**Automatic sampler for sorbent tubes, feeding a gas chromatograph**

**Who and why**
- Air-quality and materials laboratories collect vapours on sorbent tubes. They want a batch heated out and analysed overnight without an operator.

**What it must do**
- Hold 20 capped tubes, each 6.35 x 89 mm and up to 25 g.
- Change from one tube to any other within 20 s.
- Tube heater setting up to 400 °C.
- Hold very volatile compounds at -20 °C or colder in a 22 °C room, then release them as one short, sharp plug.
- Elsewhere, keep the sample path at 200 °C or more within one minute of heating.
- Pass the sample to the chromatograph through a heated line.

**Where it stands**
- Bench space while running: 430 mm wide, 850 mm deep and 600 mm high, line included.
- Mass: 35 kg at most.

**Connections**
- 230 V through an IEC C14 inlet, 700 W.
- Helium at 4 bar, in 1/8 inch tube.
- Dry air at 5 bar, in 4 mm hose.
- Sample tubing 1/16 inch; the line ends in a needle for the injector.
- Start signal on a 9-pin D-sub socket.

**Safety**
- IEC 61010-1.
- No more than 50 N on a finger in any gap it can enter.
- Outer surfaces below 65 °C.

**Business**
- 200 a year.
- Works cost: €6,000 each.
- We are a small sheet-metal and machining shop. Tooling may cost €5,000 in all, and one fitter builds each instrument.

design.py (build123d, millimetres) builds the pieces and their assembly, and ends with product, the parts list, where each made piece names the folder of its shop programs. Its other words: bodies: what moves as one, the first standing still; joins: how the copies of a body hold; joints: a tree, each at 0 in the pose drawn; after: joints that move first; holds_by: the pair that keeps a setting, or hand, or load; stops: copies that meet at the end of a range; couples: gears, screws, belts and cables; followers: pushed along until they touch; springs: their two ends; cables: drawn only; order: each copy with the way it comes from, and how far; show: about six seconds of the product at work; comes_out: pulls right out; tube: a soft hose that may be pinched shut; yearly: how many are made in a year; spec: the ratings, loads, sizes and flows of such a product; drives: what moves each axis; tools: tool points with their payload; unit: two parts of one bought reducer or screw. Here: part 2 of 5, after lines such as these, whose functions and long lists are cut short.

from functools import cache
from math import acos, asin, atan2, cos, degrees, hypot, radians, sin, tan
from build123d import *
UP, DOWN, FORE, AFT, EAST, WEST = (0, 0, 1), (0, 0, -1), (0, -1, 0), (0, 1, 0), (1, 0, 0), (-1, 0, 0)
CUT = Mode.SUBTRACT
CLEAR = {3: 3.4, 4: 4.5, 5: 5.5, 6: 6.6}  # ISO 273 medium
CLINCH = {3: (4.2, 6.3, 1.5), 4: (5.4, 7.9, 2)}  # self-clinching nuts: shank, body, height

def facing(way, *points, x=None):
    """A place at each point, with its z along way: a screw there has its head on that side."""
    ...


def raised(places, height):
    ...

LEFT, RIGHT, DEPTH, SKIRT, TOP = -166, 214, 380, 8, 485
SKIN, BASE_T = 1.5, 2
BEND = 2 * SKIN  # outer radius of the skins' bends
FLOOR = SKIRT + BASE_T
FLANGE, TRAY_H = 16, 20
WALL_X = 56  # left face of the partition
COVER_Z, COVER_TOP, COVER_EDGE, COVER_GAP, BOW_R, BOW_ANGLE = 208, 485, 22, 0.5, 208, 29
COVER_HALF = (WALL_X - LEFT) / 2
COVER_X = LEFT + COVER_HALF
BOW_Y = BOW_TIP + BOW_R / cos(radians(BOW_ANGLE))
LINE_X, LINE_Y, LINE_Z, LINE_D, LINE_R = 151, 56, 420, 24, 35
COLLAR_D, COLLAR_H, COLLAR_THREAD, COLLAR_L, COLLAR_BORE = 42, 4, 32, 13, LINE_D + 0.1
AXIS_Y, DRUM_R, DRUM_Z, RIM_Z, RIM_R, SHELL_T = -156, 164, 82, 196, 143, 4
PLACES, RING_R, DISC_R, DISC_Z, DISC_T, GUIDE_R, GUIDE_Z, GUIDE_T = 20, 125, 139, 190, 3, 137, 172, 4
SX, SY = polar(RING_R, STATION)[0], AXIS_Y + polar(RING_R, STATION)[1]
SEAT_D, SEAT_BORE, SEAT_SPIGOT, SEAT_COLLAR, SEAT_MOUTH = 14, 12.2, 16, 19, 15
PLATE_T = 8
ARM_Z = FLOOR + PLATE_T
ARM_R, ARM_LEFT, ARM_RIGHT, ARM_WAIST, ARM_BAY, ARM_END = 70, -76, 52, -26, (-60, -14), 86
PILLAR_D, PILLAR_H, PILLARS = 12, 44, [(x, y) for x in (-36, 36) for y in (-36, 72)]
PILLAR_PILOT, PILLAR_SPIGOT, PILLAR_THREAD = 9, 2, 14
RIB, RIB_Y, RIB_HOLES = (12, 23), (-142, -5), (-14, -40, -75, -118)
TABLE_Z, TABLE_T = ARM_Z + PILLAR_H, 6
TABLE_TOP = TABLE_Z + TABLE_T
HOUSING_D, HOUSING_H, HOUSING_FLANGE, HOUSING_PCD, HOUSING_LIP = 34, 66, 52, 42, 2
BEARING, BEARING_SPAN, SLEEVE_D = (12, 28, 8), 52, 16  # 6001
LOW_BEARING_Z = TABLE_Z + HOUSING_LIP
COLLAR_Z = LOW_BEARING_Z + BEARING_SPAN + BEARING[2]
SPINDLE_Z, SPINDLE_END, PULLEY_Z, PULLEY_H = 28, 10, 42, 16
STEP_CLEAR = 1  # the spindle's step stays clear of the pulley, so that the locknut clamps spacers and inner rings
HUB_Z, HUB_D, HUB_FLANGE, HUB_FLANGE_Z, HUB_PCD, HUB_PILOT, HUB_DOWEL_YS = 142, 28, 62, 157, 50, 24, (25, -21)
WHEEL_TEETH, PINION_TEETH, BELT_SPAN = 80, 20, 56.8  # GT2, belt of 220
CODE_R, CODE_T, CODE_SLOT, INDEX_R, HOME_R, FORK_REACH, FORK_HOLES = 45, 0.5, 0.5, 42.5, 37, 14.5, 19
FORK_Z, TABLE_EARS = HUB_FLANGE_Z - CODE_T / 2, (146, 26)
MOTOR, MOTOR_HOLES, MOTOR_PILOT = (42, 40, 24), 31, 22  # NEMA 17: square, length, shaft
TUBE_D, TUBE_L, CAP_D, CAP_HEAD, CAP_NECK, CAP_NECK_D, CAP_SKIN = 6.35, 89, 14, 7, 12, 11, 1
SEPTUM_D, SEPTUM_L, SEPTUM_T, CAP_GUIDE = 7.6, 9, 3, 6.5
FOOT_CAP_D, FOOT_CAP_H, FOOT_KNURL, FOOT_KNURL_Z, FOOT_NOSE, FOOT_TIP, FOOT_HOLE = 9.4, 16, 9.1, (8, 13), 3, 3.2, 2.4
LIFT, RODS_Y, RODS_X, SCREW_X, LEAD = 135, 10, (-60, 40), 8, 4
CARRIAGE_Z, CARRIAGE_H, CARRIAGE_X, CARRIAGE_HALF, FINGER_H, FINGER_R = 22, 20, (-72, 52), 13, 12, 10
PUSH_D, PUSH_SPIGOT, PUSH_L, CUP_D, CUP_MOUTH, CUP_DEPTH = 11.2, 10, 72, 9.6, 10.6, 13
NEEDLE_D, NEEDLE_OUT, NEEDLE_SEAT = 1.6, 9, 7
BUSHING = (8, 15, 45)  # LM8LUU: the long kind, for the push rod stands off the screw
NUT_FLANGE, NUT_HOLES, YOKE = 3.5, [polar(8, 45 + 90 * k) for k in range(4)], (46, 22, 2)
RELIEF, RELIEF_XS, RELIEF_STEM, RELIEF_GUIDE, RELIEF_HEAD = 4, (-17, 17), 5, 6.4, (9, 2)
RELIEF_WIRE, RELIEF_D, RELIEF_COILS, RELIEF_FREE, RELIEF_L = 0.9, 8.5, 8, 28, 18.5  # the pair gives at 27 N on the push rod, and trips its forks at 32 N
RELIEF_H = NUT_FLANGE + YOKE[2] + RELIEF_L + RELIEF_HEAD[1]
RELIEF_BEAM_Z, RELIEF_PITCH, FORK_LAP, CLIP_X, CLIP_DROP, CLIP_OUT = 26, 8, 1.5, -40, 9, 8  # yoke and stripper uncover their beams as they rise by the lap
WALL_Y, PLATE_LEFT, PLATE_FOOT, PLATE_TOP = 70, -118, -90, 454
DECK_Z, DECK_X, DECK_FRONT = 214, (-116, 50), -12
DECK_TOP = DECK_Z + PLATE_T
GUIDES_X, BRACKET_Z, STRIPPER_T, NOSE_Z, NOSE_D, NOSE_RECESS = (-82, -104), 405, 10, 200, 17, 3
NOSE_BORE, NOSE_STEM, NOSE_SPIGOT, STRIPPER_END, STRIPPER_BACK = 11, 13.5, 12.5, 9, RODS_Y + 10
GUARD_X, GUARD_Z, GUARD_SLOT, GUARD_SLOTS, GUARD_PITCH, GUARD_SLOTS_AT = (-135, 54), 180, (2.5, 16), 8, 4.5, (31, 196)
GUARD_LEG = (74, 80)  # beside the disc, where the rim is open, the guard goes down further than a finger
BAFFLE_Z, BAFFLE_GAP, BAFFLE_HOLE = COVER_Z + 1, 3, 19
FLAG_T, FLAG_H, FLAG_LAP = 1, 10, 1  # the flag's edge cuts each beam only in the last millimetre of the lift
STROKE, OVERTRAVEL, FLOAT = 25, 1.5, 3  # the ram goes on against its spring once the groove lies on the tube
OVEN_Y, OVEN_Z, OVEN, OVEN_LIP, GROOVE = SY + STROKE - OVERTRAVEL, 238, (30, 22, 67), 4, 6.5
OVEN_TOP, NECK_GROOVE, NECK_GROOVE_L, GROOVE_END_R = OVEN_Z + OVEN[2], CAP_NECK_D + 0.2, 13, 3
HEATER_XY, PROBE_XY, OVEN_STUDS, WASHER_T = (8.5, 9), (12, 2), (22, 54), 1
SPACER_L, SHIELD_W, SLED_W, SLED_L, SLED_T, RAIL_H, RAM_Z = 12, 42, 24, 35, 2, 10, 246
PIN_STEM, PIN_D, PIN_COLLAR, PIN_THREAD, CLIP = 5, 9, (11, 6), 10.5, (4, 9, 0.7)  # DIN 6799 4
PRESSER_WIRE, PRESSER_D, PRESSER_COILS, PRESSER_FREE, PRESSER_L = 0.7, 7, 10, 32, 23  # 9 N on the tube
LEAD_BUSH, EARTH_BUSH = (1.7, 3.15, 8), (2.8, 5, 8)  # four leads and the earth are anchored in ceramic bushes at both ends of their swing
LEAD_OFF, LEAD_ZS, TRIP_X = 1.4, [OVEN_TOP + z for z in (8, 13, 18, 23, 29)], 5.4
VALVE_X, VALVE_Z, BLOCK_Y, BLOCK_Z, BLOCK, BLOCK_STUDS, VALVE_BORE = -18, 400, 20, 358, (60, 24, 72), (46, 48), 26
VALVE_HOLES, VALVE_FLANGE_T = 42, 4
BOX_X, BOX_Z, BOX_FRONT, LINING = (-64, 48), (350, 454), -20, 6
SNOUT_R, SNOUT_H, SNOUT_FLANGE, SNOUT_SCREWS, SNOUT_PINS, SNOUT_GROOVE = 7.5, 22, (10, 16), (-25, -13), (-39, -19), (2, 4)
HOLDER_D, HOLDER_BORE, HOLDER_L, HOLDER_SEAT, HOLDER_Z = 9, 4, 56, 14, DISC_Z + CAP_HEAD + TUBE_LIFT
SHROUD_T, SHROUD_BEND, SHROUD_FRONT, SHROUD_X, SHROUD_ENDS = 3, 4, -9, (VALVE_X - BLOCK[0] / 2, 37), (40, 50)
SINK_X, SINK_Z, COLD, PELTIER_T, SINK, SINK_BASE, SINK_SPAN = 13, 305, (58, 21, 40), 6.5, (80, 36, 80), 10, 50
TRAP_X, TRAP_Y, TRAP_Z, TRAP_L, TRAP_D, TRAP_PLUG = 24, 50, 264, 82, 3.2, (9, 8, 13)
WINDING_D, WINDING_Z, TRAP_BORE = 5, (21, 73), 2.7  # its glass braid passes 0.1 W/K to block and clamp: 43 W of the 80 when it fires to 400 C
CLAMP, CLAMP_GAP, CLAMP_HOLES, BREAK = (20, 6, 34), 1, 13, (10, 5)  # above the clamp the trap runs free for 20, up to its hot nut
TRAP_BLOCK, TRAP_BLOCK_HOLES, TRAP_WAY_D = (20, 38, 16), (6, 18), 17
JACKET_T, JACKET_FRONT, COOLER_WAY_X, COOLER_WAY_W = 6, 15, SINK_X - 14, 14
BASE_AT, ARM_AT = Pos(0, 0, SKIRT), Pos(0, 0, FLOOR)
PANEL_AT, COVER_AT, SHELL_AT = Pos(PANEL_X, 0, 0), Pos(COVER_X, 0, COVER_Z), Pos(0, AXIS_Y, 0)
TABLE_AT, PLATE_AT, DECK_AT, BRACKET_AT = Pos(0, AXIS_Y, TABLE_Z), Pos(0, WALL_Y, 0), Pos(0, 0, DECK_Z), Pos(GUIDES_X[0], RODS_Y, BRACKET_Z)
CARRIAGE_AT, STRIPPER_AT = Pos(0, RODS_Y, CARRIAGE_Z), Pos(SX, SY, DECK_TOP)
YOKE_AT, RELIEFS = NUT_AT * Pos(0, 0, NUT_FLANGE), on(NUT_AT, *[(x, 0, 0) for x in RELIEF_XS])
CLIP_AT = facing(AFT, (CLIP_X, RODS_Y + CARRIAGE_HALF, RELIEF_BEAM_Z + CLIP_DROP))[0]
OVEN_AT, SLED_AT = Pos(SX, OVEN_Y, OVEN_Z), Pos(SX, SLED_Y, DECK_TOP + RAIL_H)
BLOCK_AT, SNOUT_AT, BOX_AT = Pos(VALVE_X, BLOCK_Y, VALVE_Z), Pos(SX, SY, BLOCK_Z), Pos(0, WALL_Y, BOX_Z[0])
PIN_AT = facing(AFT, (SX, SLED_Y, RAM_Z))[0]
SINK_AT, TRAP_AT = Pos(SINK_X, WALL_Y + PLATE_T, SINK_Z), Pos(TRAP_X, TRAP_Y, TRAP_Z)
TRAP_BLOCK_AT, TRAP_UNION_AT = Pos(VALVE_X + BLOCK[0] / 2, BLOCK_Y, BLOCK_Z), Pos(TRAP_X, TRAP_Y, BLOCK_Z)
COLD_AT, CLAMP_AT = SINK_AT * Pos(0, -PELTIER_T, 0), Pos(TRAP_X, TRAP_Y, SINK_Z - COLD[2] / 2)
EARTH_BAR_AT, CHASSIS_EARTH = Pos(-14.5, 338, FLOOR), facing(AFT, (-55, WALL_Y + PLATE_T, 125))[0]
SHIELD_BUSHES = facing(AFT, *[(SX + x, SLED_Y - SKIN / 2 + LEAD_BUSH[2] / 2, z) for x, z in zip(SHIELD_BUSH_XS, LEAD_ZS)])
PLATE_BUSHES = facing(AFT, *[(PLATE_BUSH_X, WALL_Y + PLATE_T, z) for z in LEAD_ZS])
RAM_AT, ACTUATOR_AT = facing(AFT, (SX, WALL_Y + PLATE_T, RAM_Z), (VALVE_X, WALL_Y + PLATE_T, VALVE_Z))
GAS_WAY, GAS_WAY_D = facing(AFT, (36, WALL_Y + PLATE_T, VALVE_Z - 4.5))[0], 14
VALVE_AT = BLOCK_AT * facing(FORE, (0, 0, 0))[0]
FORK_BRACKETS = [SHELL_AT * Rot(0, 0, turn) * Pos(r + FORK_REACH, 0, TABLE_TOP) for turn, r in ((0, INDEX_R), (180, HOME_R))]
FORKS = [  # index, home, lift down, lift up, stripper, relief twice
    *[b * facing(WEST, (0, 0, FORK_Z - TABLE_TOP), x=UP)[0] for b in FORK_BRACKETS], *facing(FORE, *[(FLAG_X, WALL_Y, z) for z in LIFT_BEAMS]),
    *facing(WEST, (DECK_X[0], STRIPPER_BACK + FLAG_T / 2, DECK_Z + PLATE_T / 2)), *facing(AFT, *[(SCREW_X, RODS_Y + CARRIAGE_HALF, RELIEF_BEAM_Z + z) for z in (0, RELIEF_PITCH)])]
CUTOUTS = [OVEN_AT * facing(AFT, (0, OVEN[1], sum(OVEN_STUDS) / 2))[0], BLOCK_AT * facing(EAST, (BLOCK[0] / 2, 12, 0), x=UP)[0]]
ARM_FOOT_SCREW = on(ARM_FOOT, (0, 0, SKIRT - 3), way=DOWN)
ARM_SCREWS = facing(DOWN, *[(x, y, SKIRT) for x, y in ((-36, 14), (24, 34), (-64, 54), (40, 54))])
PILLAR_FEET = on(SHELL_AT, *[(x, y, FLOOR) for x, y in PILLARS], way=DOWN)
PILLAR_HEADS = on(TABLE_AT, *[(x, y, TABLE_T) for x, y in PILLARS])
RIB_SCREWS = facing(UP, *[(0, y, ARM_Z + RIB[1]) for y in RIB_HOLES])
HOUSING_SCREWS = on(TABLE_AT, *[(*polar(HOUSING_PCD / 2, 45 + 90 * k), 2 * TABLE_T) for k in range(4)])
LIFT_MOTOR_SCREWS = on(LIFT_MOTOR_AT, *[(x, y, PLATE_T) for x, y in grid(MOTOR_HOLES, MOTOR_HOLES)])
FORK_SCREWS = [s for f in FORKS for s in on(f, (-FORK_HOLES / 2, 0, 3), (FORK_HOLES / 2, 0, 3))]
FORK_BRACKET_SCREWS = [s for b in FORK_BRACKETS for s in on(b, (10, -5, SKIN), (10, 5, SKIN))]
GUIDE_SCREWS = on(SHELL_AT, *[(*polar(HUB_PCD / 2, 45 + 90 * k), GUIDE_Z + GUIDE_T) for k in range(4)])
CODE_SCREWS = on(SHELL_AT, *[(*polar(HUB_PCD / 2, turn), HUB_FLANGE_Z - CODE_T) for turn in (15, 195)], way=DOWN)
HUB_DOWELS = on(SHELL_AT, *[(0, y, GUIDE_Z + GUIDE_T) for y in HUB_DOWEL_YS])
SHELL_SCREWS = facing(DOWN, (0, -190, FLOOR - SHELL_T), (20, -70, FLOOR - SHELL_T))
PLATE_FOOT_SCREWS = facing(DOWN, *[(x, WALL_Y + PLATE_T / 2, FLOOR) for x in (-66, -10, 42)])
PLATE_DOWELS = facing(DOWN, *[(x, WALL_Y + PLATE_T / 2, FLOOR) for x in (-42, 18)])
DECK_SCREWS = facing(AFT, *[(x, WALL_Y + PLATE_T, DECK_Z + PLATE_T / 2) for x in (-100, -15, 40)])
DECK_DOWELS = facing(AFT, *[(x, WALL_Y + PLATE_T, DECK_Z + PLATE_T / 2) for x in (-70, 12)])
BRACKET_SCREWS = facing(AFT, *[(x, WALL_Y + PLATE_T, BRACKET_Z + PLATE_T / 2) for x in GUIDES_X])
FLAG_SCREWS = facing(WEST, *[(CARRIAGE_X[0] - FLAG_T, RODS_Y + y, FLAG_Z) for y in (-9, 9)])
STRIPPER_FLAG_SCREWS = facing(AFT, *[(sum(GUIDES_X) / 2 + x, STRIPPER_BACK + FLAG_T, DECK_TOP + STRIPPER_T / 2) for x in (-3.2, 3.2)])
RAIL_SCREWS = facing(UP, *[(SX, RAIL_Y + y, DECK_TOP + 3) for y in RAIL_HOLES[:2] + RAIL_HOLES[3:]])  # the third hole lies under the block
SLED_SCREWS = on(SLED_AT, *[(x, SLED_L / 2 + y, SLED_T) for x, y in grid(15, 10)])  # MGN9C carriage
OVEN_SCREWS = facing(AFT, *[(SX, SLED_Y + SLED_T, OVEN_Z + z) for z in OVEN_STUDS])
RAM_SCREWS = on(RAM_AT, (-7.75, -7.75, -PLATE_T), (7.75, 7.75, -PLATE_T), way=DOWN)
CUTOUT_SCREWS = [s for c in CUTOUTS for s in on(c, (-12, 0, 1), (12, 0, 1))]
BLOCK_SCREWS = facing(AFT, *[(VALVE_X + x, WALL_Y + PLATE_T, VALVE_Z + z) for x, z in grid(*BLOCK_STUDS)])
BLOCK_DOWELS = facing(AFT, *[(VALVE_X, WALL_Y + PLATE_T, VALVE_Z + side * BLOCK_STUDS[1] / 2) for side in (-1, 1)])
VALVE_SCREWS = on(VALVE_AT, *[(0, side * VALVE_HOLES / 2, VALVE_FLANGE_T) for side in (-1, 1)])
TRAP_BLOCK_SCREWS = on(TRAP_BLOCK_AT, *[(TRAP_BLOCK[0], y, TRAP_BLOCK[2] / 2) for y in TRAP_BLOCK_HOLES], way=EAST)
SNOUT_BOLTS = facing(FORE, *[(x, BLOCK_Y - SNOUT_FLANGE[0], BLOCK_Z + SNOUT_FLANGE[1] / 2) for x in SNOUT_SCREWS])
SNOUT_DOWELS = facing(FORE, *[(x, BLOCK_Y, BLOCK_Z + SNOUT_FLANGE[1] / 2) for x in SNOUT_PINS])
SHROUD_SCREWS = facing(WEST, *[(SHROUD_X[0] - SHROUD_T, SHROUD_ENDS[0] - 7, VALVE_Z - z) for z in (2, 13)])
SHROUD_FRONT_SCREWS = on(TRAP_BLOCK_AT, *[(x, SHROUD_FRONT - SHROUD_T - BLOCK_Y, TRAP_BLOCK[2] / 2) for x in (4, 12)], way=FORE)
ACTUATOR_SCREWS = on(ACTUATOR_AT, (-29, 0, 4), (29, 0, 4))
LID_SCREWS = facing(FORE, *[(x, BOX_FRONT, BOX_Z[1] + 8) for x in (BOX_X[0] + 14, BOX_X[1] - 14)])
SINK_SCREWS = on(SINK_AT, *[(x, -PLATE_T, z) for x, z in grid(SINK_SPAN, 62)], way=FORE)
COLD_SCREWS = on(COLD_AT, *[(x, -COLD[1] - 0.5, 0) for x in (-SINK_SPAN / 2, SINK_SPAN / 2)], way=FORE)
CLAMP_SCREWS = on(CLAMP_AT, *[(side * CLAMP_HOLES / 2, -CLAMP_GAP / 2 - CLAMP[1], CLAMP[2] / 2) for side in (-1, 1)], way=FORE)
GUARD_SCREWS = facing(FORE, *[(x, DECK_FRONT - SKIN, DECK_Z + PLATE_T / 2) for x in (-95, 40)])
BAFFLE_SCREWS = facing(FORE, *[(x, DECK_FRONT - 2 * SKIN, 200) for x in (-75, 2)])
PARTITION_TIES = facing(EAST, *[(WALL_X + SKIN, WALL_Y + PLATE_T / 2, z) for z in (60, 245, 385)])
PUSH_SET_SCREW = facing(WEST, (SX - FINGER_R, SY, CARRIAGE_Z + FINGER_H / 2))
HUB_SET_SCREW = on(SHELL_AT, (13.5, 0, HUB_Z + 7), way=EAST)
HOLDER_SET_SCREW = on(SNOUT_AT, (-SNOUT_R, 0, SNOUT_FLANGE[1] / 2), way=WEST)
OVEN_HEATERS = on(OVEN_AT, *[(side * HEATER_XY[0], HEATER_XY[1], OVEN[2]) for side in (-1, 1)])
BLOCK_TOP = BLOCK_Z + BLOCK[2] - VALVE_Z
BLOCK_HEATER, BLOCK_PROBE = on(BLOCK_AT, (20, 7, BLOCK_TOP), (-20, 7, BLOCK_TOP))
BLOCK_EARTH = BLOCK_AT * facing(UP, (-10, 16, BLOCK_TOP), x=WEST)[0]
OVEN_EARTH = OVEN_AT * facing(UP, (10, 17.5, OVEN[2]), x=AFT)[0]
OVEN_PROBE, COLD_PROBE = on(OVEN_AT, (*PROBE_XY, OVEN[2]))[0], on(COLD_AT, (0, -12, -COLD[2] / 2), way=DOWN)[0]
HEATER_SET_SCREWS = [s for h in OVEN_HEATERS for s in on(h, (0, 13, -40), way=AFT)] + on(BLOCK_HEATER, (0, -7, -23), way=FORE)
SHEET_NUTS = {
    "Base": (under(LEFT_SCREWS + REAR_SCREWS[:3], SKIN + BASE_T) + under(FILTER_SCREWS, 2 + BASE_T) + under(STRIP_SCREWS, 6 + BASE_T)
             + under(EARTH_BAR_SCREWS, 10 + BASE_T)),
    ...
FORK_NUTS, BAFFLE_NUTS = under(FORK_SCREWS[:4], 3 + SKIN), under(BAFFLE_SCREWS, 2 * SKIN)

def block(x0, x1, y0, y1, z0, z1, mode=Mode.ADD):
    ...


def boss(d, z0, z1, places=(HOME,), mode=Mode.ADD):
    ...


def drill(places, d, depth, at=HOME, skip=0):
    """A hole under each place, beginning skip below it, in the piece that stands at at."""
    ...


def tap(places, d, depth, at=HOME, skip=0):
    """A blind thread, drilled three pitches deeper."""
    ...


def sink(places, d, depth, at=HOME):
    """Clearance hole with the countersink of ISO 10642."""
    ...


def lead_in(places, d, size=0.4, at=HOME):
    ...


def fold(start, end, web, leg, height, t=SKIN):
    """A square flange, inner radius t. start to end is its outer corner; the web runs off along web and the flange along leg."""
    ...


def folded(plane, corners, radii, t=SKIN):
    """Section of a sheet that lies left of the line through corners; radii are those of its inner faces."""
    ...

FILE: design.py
def make_line_collar():
    """A clip on the line's sleeve bears on its underside, which takes a pull off the valve."""
    neck, bore = COLLAR_THREAD / 2, COLLAR_BORE / 2
    with BuildPart() as p:
        with BuildSketch(Plane.XZ):  # M32 x 1.5 with relief
            Polygon((bore, -COLLAR_L), (neck - 1, -COLLAR_L), (neck, 1 - COLLAR_L), (neck, -3), (neck - 1.2, -3), (neck - 1.2, 0),
                    (COLLAR_D / 2, 0), (COLLAR_D / 2, COLLAR_H - 2), (COLLAR_D / 2 - 2, COLLAR_H), (bore + 1, COLLAR_H), (bore, COLLAR_H - 1), align=None)
        revolve(axis=Axis.Z)
    return p.part


# Carousel

def make_blue_disc():
    with BuildPart() as p:
        with BuildSketch():
            Circle(DISC_R)
            with PolarLocations(RING_R, PLACES):
                Circle(SEAT_D / 2, mode=CUT)
        extrude(amount=DISC_T)
        sink(facing(UP, (0, 0, DISC_T)), 3, DISC_T)
    return p.part


def make_guide_disc():
    with BuildPart() as p:
        with BuildSketch():
            Circle(GUIDE_R)
            Circle(HUB_PILOT / 2, mode=CUT)
            with PolarLocations(RING_R, PLACES):
                Circle(SEAT_SPIGOT / 2, mode=CUT)
            with Locations(*[(0, y) for y in HUB_DOWEL_YS]):
                Circle(4.02 / 2, mode=CUT)
            with PolarLocations(HUB_PCD / 2, 4, start_angle=45):
                Circle(CLEAR[4] / 2, mode=CUT)
            with PolarLocations(76, 6):
                Circle(29, mode=CUT)
        extrude(amount=GUIDE_T)
    return p.part


def make_tube_seat():
    """Pressed into the guide disc; its collar carries the blue disc, and the funnel below leads push rod and bottom cap in."""
    bore, tight, easy, collar, h = SEAT_BORE / 2, (SEAT_SPIGOT + 0.05) / 2, (SEAT_D - 0.2) / 2, SEAT_COLLAR / 2, DISC_Z - GUIDE_Z
    with BuildPart() as p:
        with BuildSketch(Plane.XZ):
            Polygon((SEAT_MOUTH / 2, 0), (tight - 0.3, 0), (tight, 0.6), (tight, GUIDE_T), (collar, GUIDE_T), (collar, h - DISC_T), (easy, h - DISC_T),
                    (easy, h), (bore + 0.5, h), (bore, h - 1), (bore, 3.5), align=None)
        revolve(axis=Axis.Z)
    return p.part


def make_hub():
    """Carries code disc and guide disc on the same two dowels, so that each slot stands for its seat."""
    flange, seat, top = (z - HUB_Z for z in (HUB_FLANGE_Z, GUIDE_Z, DISC_Z - DISC_T))
    r, rim, pilot, bore, at = HUB_D / 2, HUB_FLANGE / 2, (HUB_PILOT - 0.04) / 2, BEARING[0] / 2, SHELL_AT * Pos(0, 0, HUB_Z)
    with BuildPart() as p:
        with BuildSketch(Plane.XZ):
            Polygon((bore + 0.5, 0), (r - 0.5, 0), (r, 0.5), (r, flange), (rim, flange), (rim, seat), (pilot, seat), (pilot, top - 1), (pilot - 1, top),
                    (0, top), (0, seat), (bore, seat), (bore, 0.5), align=None)
        revolve(axis=Axis.Z)
        tap(GUIDE_SCREWS, 4, 8, at, GUIDE_T)
        tap(CODE_SCREWS, 3, 7, at, CODE_T)
        drill(HUB_DOWELS, 3.98, seat - flange, at, GUIDE_T)
        tap(facing(UP, (0, 0, top)), 3, 7)
        drill(HUB_SET_SCREW, 4, 11, at, -1)
    return p.part


def make_spindle():
    end, seat, collar = SPINDLE_END / 2, (BEARING[0] - 0.01) / 2, SLEEVE_D / 2
    relief, pulley, shoulder, hub, top = (z - SPINDLE_Z for z in (PULLEY_Z + 1, PULLEY_Z + PULLEY_H, COLLAR_Z, HUB_Z, GUIDE_Z - 2))
    step = pulley + STEP_CLEAR
    with BuildPart() as p:
        with BuildSketch(Plane.XZ):  # M10 x 1, pulley seat, 6001 seats, collar, hub seat
            Polygon((0, 0), (end - 0.8, 0), (end, 0.8), (end, relief), (end - 0.8, relief), (end - 0.8, relief + 2), (end, relief + 2), (end, step),
                    (seat - 0.4, step), (seat, step + 0.8), (seat, shoulder), (collar, shoulder), (collar, hub), (seat - 0.01, hub), (seat - 0.01, top - 0.8),
                    (seat - 0.8, top), (0, top), align=None)
        revolve(axis=Axis.Z)
        block(end - 0.5, end, -end, end, 0, pulley - 3, CUT)  # flats for pulley and hub
        block(5.5, collar, -collar, collar, hub + 3, top, CUT)
    return p.part


def make_bearing_housing():
    r, bore, clip = HOUSING_D / 2, BEARING[1] / 2, COLLAR_Z - TABLE_Z
    with BuildPart() as p:
        with BuildSketch(Plane.XZ):  # one bore for both bearings; groove for DIN 472 28
            Polygon((bore - 2, 0), (r - 0.5, 0), (r - 0.02, 0.5), (r - 0.02, TABLE_T), (HOUSING_FLANGE / 2, TABLE_T), (HOUSING_FLANGE / 2, 2 * TABLE_T),
                    (r, 2 * TABLE_T), (r, HOUSING_H), (bore + 0.5, HOUSING_H), (bore, HOUSING_H - 0.8), (bore, clip + 1.3), (bore + 0.7, clip + 1.3),
                    (bore + 0.7, clip), (bore, clip), (bore, HOUSING_LIP), (bore - 2, HOUSING_LIP), align=None)
        revolve(axis=Axis.Z)
        drill(HOUSING_SCREWS, CLEAR[4], TABLE_T, TABLE_AT)
    return p.part


def make_inner_spacer():  # faced as a pair with the outer one
    with BuildPart() as p:
        with BuildSketch():
            Circle(SLEEVE_D / 2)
            Circle(BEARING[0] / 2 + 0.1, mode=CUT)
        extrude(amount=BEARING_SPAN - BEARING[2])
    return p.part


def make_outer_spacer():
    with BuildPart() as p:
        with BuildSketch():
            Circle(BEARING[1] / 2 - 0.1)
            Circle(BEARING[1] / 2 - 2, mode=CUT)
        extrude(amount=BEARING_SPAN - BEARING[2])
    return p.part


def make_pulley_spacer():
    with BuildPart() as p:
        with BuildSketch():
            Circle(SLEEVE_D / 2)
            Circle(BEARING[0] / 2 + 0.1, mode=CUT)
        extrude(amount=LOW_BEARING_Z - PULLEY_Z - PULLEY_H)
    return p.part


def make_pillar():
    """A spigot at each end locates the spindle plate on the arm."""
    r, pilot = PILLAR_D / 2, (PILLAR_PILOT - 0.04) / 2
    foot = [(0, -PILLAR_SPIGOT), (pilot - 0.4, -PILLAR_SPIGOT), (pilot, 0.4 - PILLAR_SPIGOT), (pilot, 0), (r - 0.3, 0), (r, 0.3)]
    with BuildPart() as p:
        with BuildSketch(Plane.XZ):
            Polygon(*foot, *[(x, PILLAR_H - z) for x, z in reversed(foot)], align=None)
        revolve(axis=Axis.Z)
        tap(facing(UP, (0, 0, PILLAR_H + PILLAR_SPIGOT)) + facing(DOWN, (0, 0, -PILLAR_SPIGOT)), 5, PILLAR_THREAD)
    return p.part


def make_spindle_plate():
    with BuildPart() as p:
        with BuildSketch() as outline:
            with Locations((0, (PILLARS[0][1] + PILLARS[1][1]) / 2)):
                RectangleRounded(90, 126, 9)
            RectangleRounded(*TABLE_EARS, 4)  # for the fork brackets
            fillet(outline.vertices().filter_by(lambda v: abs(v.Y) < TABLE_EARS[1] and abs(v.X) < 50), 6)
            with Locations((0, BELT_SPAN)):  # the motor slides to tension the belt
                SlotCenterToCenter(3, MOTOR_PILOT + 0.5, rotation=90, mode=CUT)
                with GridLocations(MOTOR_HOLES, MOTOR_HOLES, 2, 2):
                    SlotCenterToCenter(3, CLEAR[3], rotation=90, mode=CUT)
        extrude(amount=TABLE_T)
        boss(HOUSING_D, 0, TABLE_T, mode=CUT)
        drill(PILLAR_HEADS, CLEAR[5], TABLE_T, TABLE_AT)
        boss(PILLAR_PILOT, 0, PILLAR_SPIGOT + 1, PILLARS, CUT)
        drill(HOUSING_SCREWS, 4, TABLE_T, TABLE_AT, TABLE_T)
        drill(FORK_BRACKET_SCREWS, 3, TABLE_T, TABLE_AT, SKIN)
    return p.part


def make_code_disc():
    """A slot passes the beam over 0.7 degrees, 0.7 mm each way at the seats."""
    at = SHELL_AT * Pos(0, 0, HUB_FLANGE_Z - CODE_T)
    with BuildPart() as p:
        with BuildSketch():
            Circle(CODE_R)
            with PolarLocations(CODE_R, PLACES):
                Rectangle(10, CODE_SLOT, mode=CUT)
            with Locations((-CODE_R, 0)):  # the home slot is deeper
                Rectangle(22, CODE_SLOT, mode=CUT)
            Circle(HUB_D / 2 + 0.5, mode=CUT)
            with Locations(*[(0, y) for y in HUB_DOWEL_YS]):
                Circle(4.1 / 2, mode=CUT)
        extrude(amount=CODE_T)
        drill(CODE_SCREWS, CLEAR[3], CODE_T, at)
    return p.part


def make_fork_bracket():
    with BuildPart() as p:
        block(0, SKIN, -10, 10, BEND, FORK_Z - TABLE_TOP + 14)
        fold((0, -10, 0), (0, 10, 0), UP, EAST, 15)
        drill(FORK_BRACKET_SCREWS[:2], CLEAR[3], SKIN, FORK_BRACKETS[0])
        drill(FORK_NUTS[:2], CLINCH[3][0], SKIN, FORK_BRACKETS[0])
    return p.part


def make_carousel_arm():
    """Ties carousel and lift together, so that a seat stops over the push rod."""
    seats = facing(UP, *[(x, RODS_Y, PLATE_T) for x in RODS_X])
    thrust = facing(UP, (SCREW_X, RODS_Y, PLATE_T))
    with BuildPart() as p:
        with BuildSketch() as outline:
            Polygon((-ARM_RIGHT, AXIS_Y), (ARM_RIGHT, AXIS_Y), (ARM_RIGHT, ARM_END), (ARM_LEFT, ARM_END), (ARM_LEFT, ARM_BAY[1]), (ARM_WAIST, ARM_BAY[1]),
                    (ARM_WAIST, ARM_BAY[0]), (-ARM_RIGHT, ARM_BAY[0]), align=None)
            with Locations((0, AXIS_Y)):
                Circle(ARM_R)
            fillet(outline.vertices().filter_by(lambda v: v.Y > AXIS_Y + 1), 6)
        extrude(amount=PLATE_T)
        drill(ARM_SCREWS, 5, PLATE_T, ARM_AT, BASE_T)
        drill(SHELL_SCREWS, 4, PLATE_T, ARM_AT, SHELL_T)
        drill(ARM_FOOT_SCREW, 4, PLATE_T, ARM_AT, FLOOR - SKIRT + 3)
        drill(RIB_SCREWS, 5, PLATE_T, ARM_AT, RIB[1])
        sink(PILLAR_FEET, 5, PLATE_T, ARM_AT)
        drill(PILLAR_FEET, PILLAR_PILOT, PILLAR_SPIGOT + 1, ARM_AT, PLATE_T - PILLAR_SPIGOT - 1)
        sink(PLATE_FOOT_SCREWS, 4, PLATE_T, ARM_AT)
        drill(PLATE_DOWELS, 3.98, PLATE_T, ARM_AT)
        drill(seats, 7.97, PLATE_T)
        lead_in(seats, 7.97)
        drill(thrust, 16, 5)  # 625
        drill(thrust, 13, PLATE_T)
        lead_in(thrust, 16)
    return p.part


def make_arm_rib():
    """Backbone of the arm where it overhangs the cabinet's feet."""
    with BuildPart() as p:
        block(-RIB[0] / 2, RIB[0] / 2, *RIB_Y, 0, RIB[1])
        drill(RIB_SCREWS, CLEAR[5], RIB[1], Pos(0, 0, ARM_Z))
    return p.part


# Sample tube caps

def make_top_cap():
    """Of aluminium: it takes heat from the oven at its neck and from the needle holder on top, and gives it to the tube's outlet."""
    r, neck, guide, bore, roof = CAP_D / 2, CAP_NECK_D / 2, CAP_GUIDE / 2, SEPTUM_D / 2, CAP_HEAD - CAP_SKIN
    with BuildPart() as p:
        with BuildSketch(Plane.XZ):  # the head is knurled; the cone under it centres it in the seat, and the neck's bore holds the tube in line
            Polygon((guide + 0.4, -CAP_NECK), (neck - 1.3, -CAP_NECK), (neck, 2 - CAP_NECK), (neck, -2), (neck + 1, 0), (r, 0), (r, CAP_HEAD - 0.6),
                    (r - 0.6, CAP_HEAD), (3, CAP_HEAD), (3, roof), (bore, roof), (bore, roof - SEPTUM_L), (guide, roof - SEPTUM_L),
                    (guide, 0.6 - CAP_NECK), align=None)
        revolve(axis=Axis.Z)
    return p.part


def make_bottom_cap():
    """A nose that finds the push rod's cup from 3.7 off, a plain band for that cup, a knurl for the fingers, and a cone that slips back through the seat."""
    r, tip, hole, grip, bore, (low, high) = FOOT_CAP_D / 2, FOOT_TIP / 2, FOOT_HOLE / 2, FOOT_KNURL / 2, SEPTUM_D / 2, FOOT_KNURL_Z
    with BuildPart() as p:
        with BuildSketch(Plane.XZ):
            Polygon((hole, 0), (tip, 0), (r, r - tip), (r, low - 0.5), (grip, low), (grip, high), (bore + 0.25, FOOT_CAP_H), (bore, FOOT_CAP_H),
                    (bore, FOOT_NOSE), (hole, FOOT_NOSE), align=None)
        revolve(axis=Axis.Z)
    return p.part

# Lift and stripper

def make_mechanism_plate():
    with BuildPart() as p:
        with BuildSketch(Plane.XZ) as outline:
            Polygon((PLATE_FOOT, ARM_Z), (WALL_X, ARM_Z), (WALL_X, PLATE_TOP), (PLATE_LEFT, PLATE_TOP), (PLATE_LEFT, DECK_Z - 14),
                    (PLATE_FOOT, DECK_Z - 42), align=None)
            fillet(outline.vertices().filter_by(lambda v: v.X < 0), 5)
            with Locations((-5, 115)):
                RectangleRounded(80, 130, 12, mode=CUT)
            with Locations((SINK_X, SINK_Z)):
                RectangleRounded(COLD[0] + 8, COLD[2] + 8, 4, mode=CUT)
            with Locations((-68, 310)):  # way for leads
                RectangleRounded(60, 64, 12, mode=CUT)
            with Locations((VALVE_X, VALVE_Z)):
                Circle(10, mode=CUT)
            with Locations((COOLER_WAY_X, SINK_Z - 34)):  # for the cooler's leads and the purge
                RectangleRounded(COOLER_WAY_W, 36, 4, mode=CUT)
            with Locations((TRAP_X - 1, DECK_TOP + 17)):  # for the trap's leads and capillary
                RectangleRounded(30, 22, 4, mode=CUT)
        extrude(amount=-PLATE_T)
        drill([GAS_WAY], GAS_WAY_D, PLATE_T, PLATE_AT)
        drill([RAM_AT], 11, PLATE_T, PLATE_AT)
        drill(PLATE_BUSHES[:-1], LEAD_BUSH[1] + 0.05, PLATE_T, PLATE_AT)
        drill(PLATE_BUSHES[-1:], EARTH_BUSH[1] + 0.1, PLATE_T, PLATE_AT)
        drill(DECK_SCREWS + BRACKET_SCREWS + BLOCK_SCREWS, CLEAR[4], PLATE_T, PLATE_AT)
        drill(RAM_SCREWS + SINK_SCREWS, CLEAR[3], PLATE_T, PLATE_AT)
        drill(DECK_DOWELS + BLOCK_DOWELS, 3.98, PLATE_T, PLATE_AT)
        drill(FORK_SCREWS[4:8], 3, PLATE_T, PLATE_AT, 3)
        drill([CHASSIS_EARTH], 4, PLATE_T, PLATE_AT)  # its seat is masked
        drill(ACTUATOR_SCREWS, 4, PLATE_T, PLATE_AT, 4)
        tap(PLATE_FOOT_SCREWS, 4, 10, PLATE_AT, PLATE_T)
        tap(PARTITION_TIES, 4, 10, PLATE_AT, SKIN)
        drill(PLATE_DOWELS, 4.02, 10, PLATE_AT, PLATE_T)
    return p.part


def make_deck():
    seats, guides = facing(DOWN, *[(x, RODS_Y, 0) for x in RODS_X]), facing(UP, *[(x, RODS_Y, PLATE_T) for x in GUIDES_X])
    with BuildPart() as p:
        with BuildSketch() as outline:
            with Locations((DECK_X[0], DECK_FRONT)):
                Rectangle(DECK_X[1] - DECK_X[0], WALL_Y - DECK_FRONT, align=Align.MIN)
            fillet(outline.vertices().group_by(Axis.Y)[0], 6)
            with Locations((SCREW_X, RODS_Y)):
                Circle(MOTOR_PILOT / 2 + 0.05, mode=CUT)
        extrude(amount=PLATE_T)
        drill(seats, 8.04, PLATE_T)
        lead_in(seats, 8.04)
        drill(guides, 5.97, PLATE_T)
        lead_in(guides, 5.97)
        drill(LIFT_MOTOR_SCREWS, CLEAR[3], PLATE_T, DECK_AT)
        drill(RAIL_SCREWS, 3, PLATE_T, DECK_AT, 3)
        tap(DECK_SCREWS, 4, 10, DECK_AT, PLATE_T)
        tap(GUARD_SCREWS, 3, 7.5, DECK_AT, SKIN)
        tap(FORK_SCREWS[8:10], 3, 6, DECK_AT, 3)
        drill(DECK_DOWELS, 4.02, 10, DECK_AT, PLATE_T)
    return p.part


def make_lift_guard():
    """The dark back of the gap under the cover: it keeps fingers from screw, coupling and carriage."""
    with BuildPart() as p:
        with BuildSketch():
            with Locations((GUARD_X[0], GUARD_Z)):
                RectangleRounded(GUARD_X[1] - GUARD_X[0], DECK_TOP - 0.5 - GUARD_Z, 3, align=Align.MIN)
            with Locations((GUARD_X[1] - GUARD_LEG[0], GUARD_Z - GUARD_LEG[1])):
                RectangleRounded(GUARD_LEG[0], GUARD_LEG[1] + 6, 3, align=Align.MIN)
            with Locations(*[(s.position.X, s.position.Z) for s in GUARD_SCREWS]):
                Circle(CLEAR[3] / 2, mode=CUT)
            with Locations(*[(s.position.X, s.position.Z) for s in BAFFLE_SCREWS]):
                Circle(CLINCH[4][0] / 2, mode=CUT)
            with Locations(GUARD_SLOTS_AT), GridLocations(GUARD_PITCH, 0, GUARD_SLOTS, 1):
                Rectangle(*GUARD_SLOT, mode=CUT)
        extrude(amount=SKIN)
    return p.part


def make_oven_guard():
    """Floor of the station, just inside the shut cover: only cup and tube pass it, and no finger reaches the oven from the disc."""
    back, inset, ends = DECK_FRONT - SKIN, SKIN + BAFFLE_GAP, (BAFFLE_SCREWS[0].position.X - 40, BAFFLE_SCREWS[1].position.X + 7)
    with BuildPart() as p:
        with BuildSketch(Plane.XY.offset(BAFFLE_Z)):
            with Locations((COVER_X, BOW_Y)):
                Circle(BOW_R - inset)
            with Locations((COVER_X, back - BEND)):
                Rectangle(2 * (COVER_HALF - inset), BOW_R, align=(Align.CENTER, Align.MAX), mode=Mode.INTERSECT)
            with Locations((SX, SY)):
                Circle(BAFFLE_HOLE / 2, mode=CUT)
        extrude(amount=SKIN)
        fold(*[(x, back, BAFFLE_Z + SKIN) for x in ends], FORE, DOWN, FLANGE + 2)
        drill(BAFFLE_SCREWS, CLEAR[4], SKIN)
    return p.part


def make_rod_bracket():
    span = GUIDES_X[1] - GUIDES_X[0]
    seats = facing(DOWN, (0, 0, 0), (span, 0, 0))
    with BuildPart() as p:
        with BuildSketch() as outline:
            with Locations((span - 10, -10)):
                Rectangle(20 - span, WALL_Y - RODS_Y + 10, align=Align.MIN)
            fillet(outline.vertices().group_by(Axis.Y)[0], 6)
        extrude(amount=PLATE_T)
        drill(seats, 6.04, PLATE_T)
        lead_in(seats, 6.04)
        tap(BRACKET_SCREWS, 4, 10, BRACKET_AT, PLATE_T)
    return p.part


def make_carriage():
    bushes, spigot = facing(UP, *[(x, 0, CARRIAGE_H) for x in RODS_X]), facing(UP, (SX, SY - RODS_Y, FINGER_H))
    with BuildPart() as p:
        with BuildSketch() as outline:
            with Locations((sum(CARRIAGE_X) / 2, 0)):
                RectangleRounded(CARRIAGE_X[1] - CARRIAGE_X[0], 2 * CARRIAGE_HALF, 1)
            with Locations((SX, (SY - RODS_Y) / 2)):
                SlotCenterToCenter(RODS_Y - SY, 2 * FINGER_R, rotation=90)
            fillet(outline.vertices().filter_by(lambda v: abs(v.Y + CARRIAGE_HALF) < 0.1 and abs(v.X - SX) < FINGER_R + 1), 7)
        extrude(amount=CARRIAGE_H)
        block(*CARRIAGE_X, SY - RODS_Y - FINGER_R, -CARRIAGE_HALF - 7, FINGER_H, CARRIAGE_H, CUT)  # the finger passes under the guide disc
        drill(bushes, BUSHING[1], CARRIAGE_H)
        lead_in(bushes, BUSHING[1])
        drill(spigot, PUSH_SPIGOT, FINGER_H)
        boss(10.5, 0, CARRIAGE_H, [(SCREW_X, 0)], CUT)
        tap(RELIEFS, 3, 10.5, CARRIAGE_AT)
        tap(raised(FORK_SCREWS[10:], -3) + [CLIP_AT], 3, 6, CARRIAGE_AT)
        tap(FLAG_SCREWS, 3, 5, CARRIAGE_AT, FLAG_T)
        drill(PUSH_SET_SCREW, 4, FINGER_R, CARRIAGE_AT)
    return p.part


def make_nut_yoke():
    """Lifts the carriage through the two relief springs. When they give, its blade uncovers both relief forks, and either stops the lift."""
    (length, w, t), beam = YOKE, CARRIAGE_HALF + FORK_REACH
    window = RELIEF_BEAM_Z + RELIEF_PITCH - FORK_LAP - YOKE_AT.position.Z
    with BuildPart() as p:
        with BuildSketch():
            RectangleRounded(length, w, 3)
            with Locations((1.5 * t, 0)):
                Rectangle(14, beam + 5, align=Align.MIN)
            Circle(4.25, mode=CUT)
            with Locations(*NUT_HOLES):
                Circle(CLEAR[3] / 2, mode=CUT)
            with Locations(*[(x, 0) for x in RELIEF_XS]):
                Circle(RELIEF_STEM / 2 + 0.15, mode=CUT)
        extrude(amount=t)
        fold((-t / 2, beam - 5, t), (-t / 2, beam + 5, t), EAST, DOWN, YOKE_AT.position.Z + t - RELIEF_BEAM_Z + FORK_LAP, t)
        block(-t, t, beam - 2, beam + 2, window - RELIEF, window, CUT)  # rises to the upper fork's beam
    return p.part


def make_relief_sleeve():
    """Keeps the yoke from turning and the spring at its length; its shoulder ends the yoke's travel."""
    stem, guide, head, stop, seat = RELIEF_STEM / 2, RELIEF_GUIDE / 2, RELIEF_HEAD[0] / 2, NUT_FLANGE + YOKE[2] + RELIEF, RELIEF_H - RELIEF_HEAD[1]
    with BuildPart() as p:
        with BuildSketch(Plane.XZ):
            Polygon((1.6, 0), (stem - 0.3, 0), (stem, 0.3), (stem, stop), (guide, stop), (guide, seat), (head, seat), (head, RELIEF_H), (1.6, RELIEF_H), align=None)
        revolve(axis=Axis.Z)
    return p.part


def make_relief_spring():
    with BuildPart() as p:
        with BuildSketch():
            Circle(RELIEF_D / 2)
            Circle(RELIEF_D / 2 - RELIEF_WIRE, mode=CUT)
        extrude(amount=RELIEF_L)
    return p.part


def make_flag():
    with BuildPart() as p:
        with BuildSketch():
            with Locations((-CARRIAGE_HALF, 0)):
                RectangleRounded(CARRIAGE_HALF + WALL_Y - RODS_Y - 8, FLAG_H, 1.5, align=(Align.MIN, Align.CENTER))
            with Locations(*[(s.position.Y - RODS_Y, 0) for s in FLAG_SCREWS]):
                Circle(CLEAR[3] / 2, mode=CUT)
        extrude(amount=FLAG_T)
    return p.part


def make_push_rod():
    """Hollow: carrier gas comes in at the M6 port below and leaves by the needle in the cup."""
    r, spigot, cup, floor, seat = PUSH_D / 2, (PUSH_SPIGOT - 0.03) / 2, CUP_D / 2, PUSH_L - CUP_DEPTH, (NEEDLE_D + 0.05) / 2
    with BuildPart() as p:
        with BuildSketch(Plane.XZ):
            Polygon((3, 0), (spigot - 0.5, 0), (spigot, 0.5), (spigot, FINGER_H), (r, FINGER_H), (r, PUSH_L), (CUP_MOUTH / 2, PUSH_L), (cup, PUSH_L - 0.8),
                    (cup, floor), (seat, floor), (seat, floor - NEEDLE_SEAT + 0.6), (2.5, floor - NEEDLE_SEAT), (2.5, 8), (3, 8), align=None)
        revolve(axis=Axis.Z)
    return p.part


def make_stripper_arm():
    """Reaches round the oven from its two guide rods to the station."""
    first, second, y, end, back = GUIDES_X[0] - SX, GUIDES_X[1] - SX, RODS_Y - SY, STRIPPER_END, STRIPPER_BACK - SY
    bushes = facing(UP, (first, y, STRIPPER_T), (second, y, STRIPPER_T))
    with BuildPart() as p:
        with BuildSketch() as outline:
            Polygon((end, -end), (end, end), (first + 10, end), (first + 10, back), (second - 10, back), (second - 10, y - 10), (first - 4, y - 10),
                    (first - 4, -end), align=None)
            fillet(outline.vertices(), 6)
        extrude(amount=STRIPPER_T, dir=UP)
        drill(bushes, 12, STRIPPER_T)  # LM6UU
        lead_in(bushes, 12)
        boss(NOSE_SPIGOT, 0, STRIPPER_T, mode=CUT)
        tap(STRIPPER_FLAG_SCREWS, 3, 5, STRIPPER_AT, FLAG_T)
    return p.part


def make_stripper_flag():
    """Darkens the stripper fork while the cup is down. The lift starts only then, and turns back unless a tube raises the cup between 17 and 25."""
    beam, low = DECK_X[0] - FORK_REACH, FORKS[4].position.Z - FORK_LAP
    root, under, top = STRIPPER_FLAG_SCREWS[1].position.X + 5, DECK_TOP + 0.5, DECK_TOP + STRIPPER_T
    with BuildPart() as p:
        with BuildSketch() as outline:
            Polygon((beam - 5, low), (beam + 5, low), (beam + 5, under), (root, under), (root, top), (beam - 5, top), align=None)
            fillet(outline.vertices(), 1.5)
            with Locations(*[(s.position.X, s.position.Z) for s in STRIPPER_FLAG_SCREWS]):
                Circle(CLEAR[3] / 2, mode=CUT)
        extrude(amount=FLAG_T)
    return p.part


def make_stripper_cup():
    """Rides up on the rim of the tube's cap and pushes it off the upper needle. It clears the needle holder by 1 all round, for that moves 0.4 as it heats."""
    r, recess, bore, stem, spigot, shoulder = NOSE_D / 2, CAP_D / 2 + 0.2, NOSE_BORE / 2, NOSE_STEM / 2, (NOSE_SPIGOT + 0.04) / 2, DECK_TOP - NOSE_Z
    with BuildPart() as p:
        with BuildSketch(Plane.XZ):
            Polygon((recess + 0.8, 0), (r, 0), (r, 4), (stem, 6.5), (stem, shoulder), (spigot, shoulder), (spigot, shoulder + STRIPPER_T - 0.8),
                    (spigot - 0.3, shoulder + STRIPPER_T), (bore, shoulder + STRIPPER_T), (bore, NOSE_RECESS), (recess, NOSE_RECESS), (recess, 1.2), align=None)
        revolve(axis=Axis.Z)
    return p.part


SPRING_Z, SPRING_WIRE, SPRING_D, SPRING_COILS, SPRING_FREE = DECK_TOP + 19, 0.6, 9, 50, 200


def make_stripper_spring():
    with BuildPart() as p:
        with BuildSketch():
            Circle(SPRING_D / 2)
            Circle(SPRING_D / 2 - SPRING_WIRE, mode=CUT)
        extrude(amount=BRACKET_Z - SPRING_Z)
    return p.part


# Oven

def make_oven_block():
    """Of steel, which keeps its threads at 400 C. Its groove lies on the tube and, where it widens, on the top cap's neck."""
    w, back, h = OVEN
    with BuildPart() as p:
        block(-w / 2, w / 2, -OVEN_LIP, back, 0, h)
        boss(GROOVE, 0, h, mode=CUT)
        block(-GROOVE / 2, GROOVE / 2, -OVEN_LIP, 0, 0, h, CUT)
        chamfer(p.edges().filter_by(Axis.Z).group_by(Axis.Y)[0].filter_by(lambda e: abs(e.center().X) < GROOVE), 1)
        with BuildSketch(Plane.XZ) as neck:
            with Locations((0, h)):
                RectangleRounded(NECK_GROOVE, 2 * NECK_GROOVE_L, GROOVE_END_R)
        extrude(neck.sketch, OVEN_LIP, mode=CUT)
        revolve(split(neck.sketch, Plane.YZ, mode=Mode.PRIVATE), Axis.Z, 180, mode=CUT)
        drill(OVEN_HEATERS, 6.05, 51, OVEN_AT)
        drill([OVEN_PROBE], 3.05, 27, OVEN_AT)
        tap(OVEN_SCREWS, 4, 9.5, OVEN_AT, SLED_T + SKIN + SPACER_L)
        tap(CUTOUT_SCREWS[:2], 3, 5, OVEN_AT, 1)
        tap([OVEN_EARTH], 4, 8, OVEN_AT)
        drill(HEATER_SET_SCREWS[:2], 3, back - HEATER_XY[1], OVEN_AT)
    return p.part


def make_oven_shield():
    half, back = SHIELD_W / 2, OVEN[1] + SPACER_L + SKIN
    with BuildPart() as p:
        block(BEND - half, half - BEND, back - SKIN, back, -2, LEAD_ZS[-1] + 6 - OVEN_Z)
        for side in (-1, 1):
            fold((side * half, back, -2), (side * half, back, OVEN[2] + 2), (-side, 0, 0), FORE, back + OVEN_LIP)
        drill(OVEN_SCREWS, CLEAR[4], SKIN, OVEN_AT, SLED_T)
        block(-CLIP[1] / 2 - 1, CLIP[1] / 2 + 1, back - SKIN, back, -2, RAM_Z - OVEN_Z + CLIP[1] / 2 + 1, CUT)  # clears the ram pin's clip
        drill(SHIELD_BUSHES[:-1], LEAD_BUSH[1] + 0.05, LEAD_BUSH[2], OVEN_AT)
        drill(SHIELD_BUSHES[-1:], EARTH_BUSH[1] + 0.1, EARTH_BUSH[2], OVEN_AT)
    return p.part


def make_oven_bracket():
    half, foot = SLED_W / 2, SLED_AT.position.Z
    with BuildPart() as p:
        block(-half, half, 2 * SLED_T, SLED_L - 2 * SLED_T, 0, SLED_T)
        fold((-half, 0, 0), (half, 0, 0), AFT, UP, OVEN_Z + OVEN_STUDS[1] + 8 - foot, SLED_T)
        fold((-half, SLED_L, 0), (half, SLED_L, 0), FORE, UP, RAM_Z + 8 - foot, SLED_T)
        drill(SLED_SCREWS, CLEAR[3], SLED_T, SLED_AT)
        drill(OVEN_SCREWS, CLEAR[4], SLED_T, SLED_AT)
        drill([PIN_AT * Pos(0, 0, SLED_T)], PIN_STEM + 0.5, SLED_T, SLED_AT)
        drill([PIN_AT * Pos(0, 0, SLED_L)], PIN_D + 0.5, SLED_T, SLED_AT)
    return p.part


PIN_END = SLED_L + FLOAT + PIN_COLLAR[1]


def make_ram_pin():
    """Screwed on the cylinder's rod, and loose in the bracket: it pushes the oven by the spring and pulls it back by the clip."""
    stem, groove, r, collar, seat, stop = PIN_STEM / 2, CLIP[0] / 2, PIN_D / 2, PIN_COLLAR[0] / 2, SLED_T + PRESSER_L, SLED_L + FLOAT
    with BuildPart() as p:
        with BuildSketch(Plane.XZ):  # the collar is knurled
            Polygon((0, -2.5), (stem - 0.5, -2.5), (stem, -2), (stem, -CLIP[2]), (groove, -CLIP[2]), (groove, 0.1), (stem, 0.1), (stem, seat),
                    (r - 0.5, seat), (r, seat + 0.5), (r, stop), (collar, stop), (collar, PIN_END), (0, PIN_END), align=None)
        revolve(axis=Axis.Z)
        tap(facing(UP, (0, 0, PIN_END)), 5, PIN_THREAD)
    return p.part


def make_oven_spring():
    with BuildPart() as p:
        with BuildSketch():
            Circle(PRESSER_D / 2)
            Circle(PRESSER_D / 2 - PRESSER_WIRE, mode=CUT)
        extrude(amount=PRESSER_L)
    return p.part


# Valve and trap

def make_valve_block():
    w, t, _ = BLOCK
    with BuildPart() as p:
        block(-w / 2, w / 2, 0, t, BLOCK_Z - VALVE_Z, BLOCK_TOP)
        drill([VALVE_AT], VALVE_BORE, t, BLOCK_AT)
        lead_in([VALVE_AT], VALVE_BORE, 0.5, BLOCK_AT)
        tap(BLOCK_SCREWS, 4, 8, BLOCK_AT, WALL_Y + PLATE_T - BLOCK_Y - t)
        drill(BLOCK_DOWELS, 4.1, 8, BLOCK_AT, WALL_Y + PLATE_T - BLOCK_Y - t)  # the play takes up the block's growth
        tap(SNOUT_BOLTS, 4, 8, BLOCK_AT, SNOUT_FLANGE[0])
        drill(SNOUT_DOWELS, 2.98, 8, BLOCK_AT)
        tap(SHROUD_SCREWS, 3, 6, BLOCK_AT, SHROUD_T)
        tap(CUTOUT_SCREWS[2:], 3, 5, BLOCK_AT, 1)
        drill([BLOCK_HEATER], 6.05, 51, BLOCK_AT)
        drill([BLOCK_PROBE], 3.05, 27, BLOCK_AT)
        tap([BLOCK_EARTH], 4, 8, BLOCK_AT)
        tap(VALVE_SCREWS, 4, 9.5, BLOCK_AT, VALVE_FLANGE_T)
        tap(TRAP_BLOCK_SCREWS, 4, 11.5, BLOCK_AT, TRAP_BLOCK[0])
        drill(HEATER_SET_SCREWS[2:], 3, 7, BLOCK_AT)
    return p.part


def make_needle_block():
    """Carries the valve block's heat forward to the upper needle, whose tail lies in the groove."""
    back, reach, (flange, low), (wide, deep) = BLOCK_Y - SY, SNOUT_SCREWS[1] + 6 - SX, SNOUT_FLANGE, SNOUT_GROOVE
    with BuildPart() as p:
        with BuildSketch() as outline:
            Polygon((-SNOUT_R, 0), (SNOUT_R, 0), (SNOUT_R, back - flange), (reach, back - flange), (reach, back), (-SNOUT_R, back), align=None)
            fillet(outline.vertices().sort_by_distance((SNOUT_R, back - flange))[0], 2.5)
            Circle(SNOUT_R)
        extrude(amount=SNOUT_H)
        block(SNOUT_R, reach, 0, back, low, SNOUT_H, CUT)  # the flange passes under the valve
        block(-wide / 2, wide / 2, 0, back, SNOUT_H - deep, SNOUT_H, CUT)
        boss(HOLDER_D + 0.04, 0, SNOUT_H, mode=CUT)
        drill(SNOUT_BOLTS, CLEAR[4], flange, SNOUT_AT)
        drill(SNOUT_DOWELS, 3.02, 8, SNOUT_AT, -8)
        drill(HOLDER_SET_SCREW, 3, SNOUT_R, SNOUT_AT)
    return p.part


def make_trap_block():
    """Carries the valve block's heat to the trap's inlet, and to the far end of the shroud."""
    w, t, h = TRAP_BLOCK
    with BuildPart() as p:
        block(0, w, SHROUD_FRONT - BLOCK_Y, t, 0, h)
        drill(raised([TRAP_UNION_AT], h), 8.1, h, TRAP_BLOCK_AT)
        drill(TRAP_BLOCK_SCREWS, CLEAR[4], w, TRAP_BLOCK_AT)
        tap(SHROUD_FRONT_SCREWS, 3, 8, TRAP_BLOCK_AT, SHROUD_T)
    return p.part


def make_valve_shroud():
    """A hot wall round the valve's head, screwed to valve block and trap block: the capillaries to trap and line lie against it."""
    (west, east), (left, right) = SHROUD_X, SHROUD_ENDS
    with BuildPart() as p:
        corners = [(east, right), (east, SHROUD_FRONT), (west, SHROUD_FRONT), (west, left)]
        extrude(folded(Plane.XY.offset(BLOCK_Z), corners, [SHROUD_BEND] * 2, SHROUD_T), BLOCK[2], dir=UP)
        block(west - SHROUD_T, TRAP_BLOCK_AT.position.X - 4, SHROUD_FRONT - SHROUD_T, left, BLOCK_Z, BLOCK_Z + SNOUT_H + 1, CUT)  # over the needle block
        drill(SHROUD_SCREWS, CLEAR[3], SHROUD_T)
        sink(SHROUD_FRONT_SCREWS, 3, SHROUD_T)
    return p.part


def make_needle_holder():
    """Of brass, to carry heat down to its nose. It is set cold on the cap of a lifted tube; hot, it presses on that cap against the relief springs."""
    r, seat, bore = HOLDER_D / 2, (NEEDLE_D + 0.05) / 2, HOLDER_BORE / 2
    with BuildPart() as p:
        with BuildSketch(Plane.XZ):
            Polygon((seat, 0), (r - 0.4, 0), (r, 1), (r, HOLDER_L), (bore, HOLDER_L), (bore, HOLDER_SEAT), (seat, HOLDER_SEAT - 0.5), align=None)
        revolve(axis=Axis.Z)
    return p.part


BOX_H, BOX_D = BOX_Z[1] - BOX_Z[0], WALL_Y - BOX_FRONT
WAY_D = 8  # for the leads; no finger passes
BOX_INSIDE = BOX_X[0] + SKIN, BOX_X[1] - SKIN
ROOF_WAYS = facing(UP, *[(p.position.X, p.position.Y, BOX_Z[1]) for p in (BLOCK_PROBE, BLOCK_HEATER, CUTOUTS[1] * Pos(0, 0, 6), BLOCK_EARTH * Pos(0, 23, 0))])
LID_WINDOW, LINE_SLOT = (2 * SNOUT_R + 2, BLOCK_Z + SNOUT_H + 1 - BOX_Z[0]), 4


def make_valve_box():
    """Back, floor and roof, which stay when the lid is off; all leads pass through these, and so do the gas lines other than those of needle and line."""
    x0, x1 = BOX_INSIDE[0] + 0.5, BOX_INSIDE[1] - 0.5
    with BuildPart() as p:
        block(x0, x1, -SKIN, 0, BEND, BOX_H - BEND)
        fold((x0, 0, 0), (x1, 0, 0), UP, FORE, BOX_D - SKIN - 1)
        fold((x0, 0, BOX_H), (x1, 0, BOX_H), DOWN, FORE, BOX_D - SKIN - BEND)
        fold((x0 + BEND, SKIN - BOX_D, BOX_H - SKIN), (x1 - BEND, SKIN - BOX_D, BOX_H - SKIN), AFT, UP, FLANGE)
        drill([ACTUATOR_AT], 20, SKIN, BOX_AT, PLATE_T)
        drill([GAS_WAY], GAS_WAY_D, SKIN, BOX_AT, PLATE_T)
        drill(BLOCK_SCREWS + BLOCK_DOWELS, CLEAR[4], SKIN, BOX_AT, PLATE_T)
        drill(SHEET_NUTS["Valve box"], CLINCH[3][0], SKIN, BOX_AT)
        drill([TRAP_UNION_AT], TRAP_WAY_D, BLOCK_Z - BOX_Z[0], BOX_AT)
        drill(ROOF_WAYS, WAY_D, SKIN, BOX_AT)
    return p.part


def make_valve_lid():
    """Draws off forward with its lining and the needle's hood: the needle's window is open below, and the line's slot behind."""
    line = LINE_Z - BOX_Z[0]
    with BuildPart() as p:
        block(BOX_X[0] + BEND, BOX_X[1] - BEND, -BOX_D, SKIN - BOX_D, 0, BOX_H + FLANGE - SKIN)
        for x, way in zip(BOX_X, (EAST, WEST)):
            fold((x, -BOX_D, 0), (x, -BOX_D, BOX_H), way, AFT, BOX_D - 0.5)
        block(SX - LID_WINDOW[0] / 2, SX + LID_WINDOW[0] / 2, -BOX_D, SKIN - BOX_D, 0, LID_WINDOW[1], CUT)
        block(BOX_INSIDE[1], BOX_X[1], LINE_Y - WALL_Y - LINE_SLOT / 2, 0, line - LINE_SLOT / 2, line + LINE_SLOT / 2, CUT)
        drill(LID_SCREWS, CLEAR[3], SKIN, BOX_AT)
    return p.part

def make_cold_block():
    """The trap lies in its groove, which is relieved toward the hot union. The block is set to the trap while the valve block is hot."""
    (w, t, h), (x, y, _), (wide, deep) = COLD, (COLD_AT.inverse() * TRAP_AT).position, BREAK
    with BuildPart() as p:
        block(-w / 2, w / 2, -t, 0, -h / 2, h / 2)
        boss(WINDING_D, -h / 2, h / 2, [(x, y)], CUT)
        with BuildSketch(Plane.XZ.offset(t)), Locations((x, CLAMP[2] - h / 2 + wide)):
            SlotOverall(2 * wide, wide, rotation=90)
        extrude(amount=-deep, mode=CUT)
        drill(COLD_SCREWS, CLEAR[3], t, COLD_AT, 0.5)
        tap(CLAMP_SCREWS, 3, 8, COLD_AT, CLAMP[1] + CLAMP_GAP)
        drill([COLD_PROBE], 3.05, 27, COLD_AT)
    return p.part


def make_cold_clamp():
    """Squeezes the trap into the cold block, on two wave washers; it stands clear of the block."""
    (w, t, h), face = CLAMP, -CLAMP_GAP / 2
    with BuildPart() as p:
        block(-w / 2, w / 2, face - t, face, 0, h)
        boss(WINDING_D, 0, h, mode=CUT)
        drill(CLAMP_SCREWS, CLEAR[3], t, CLAMP_AT)
    return p.part
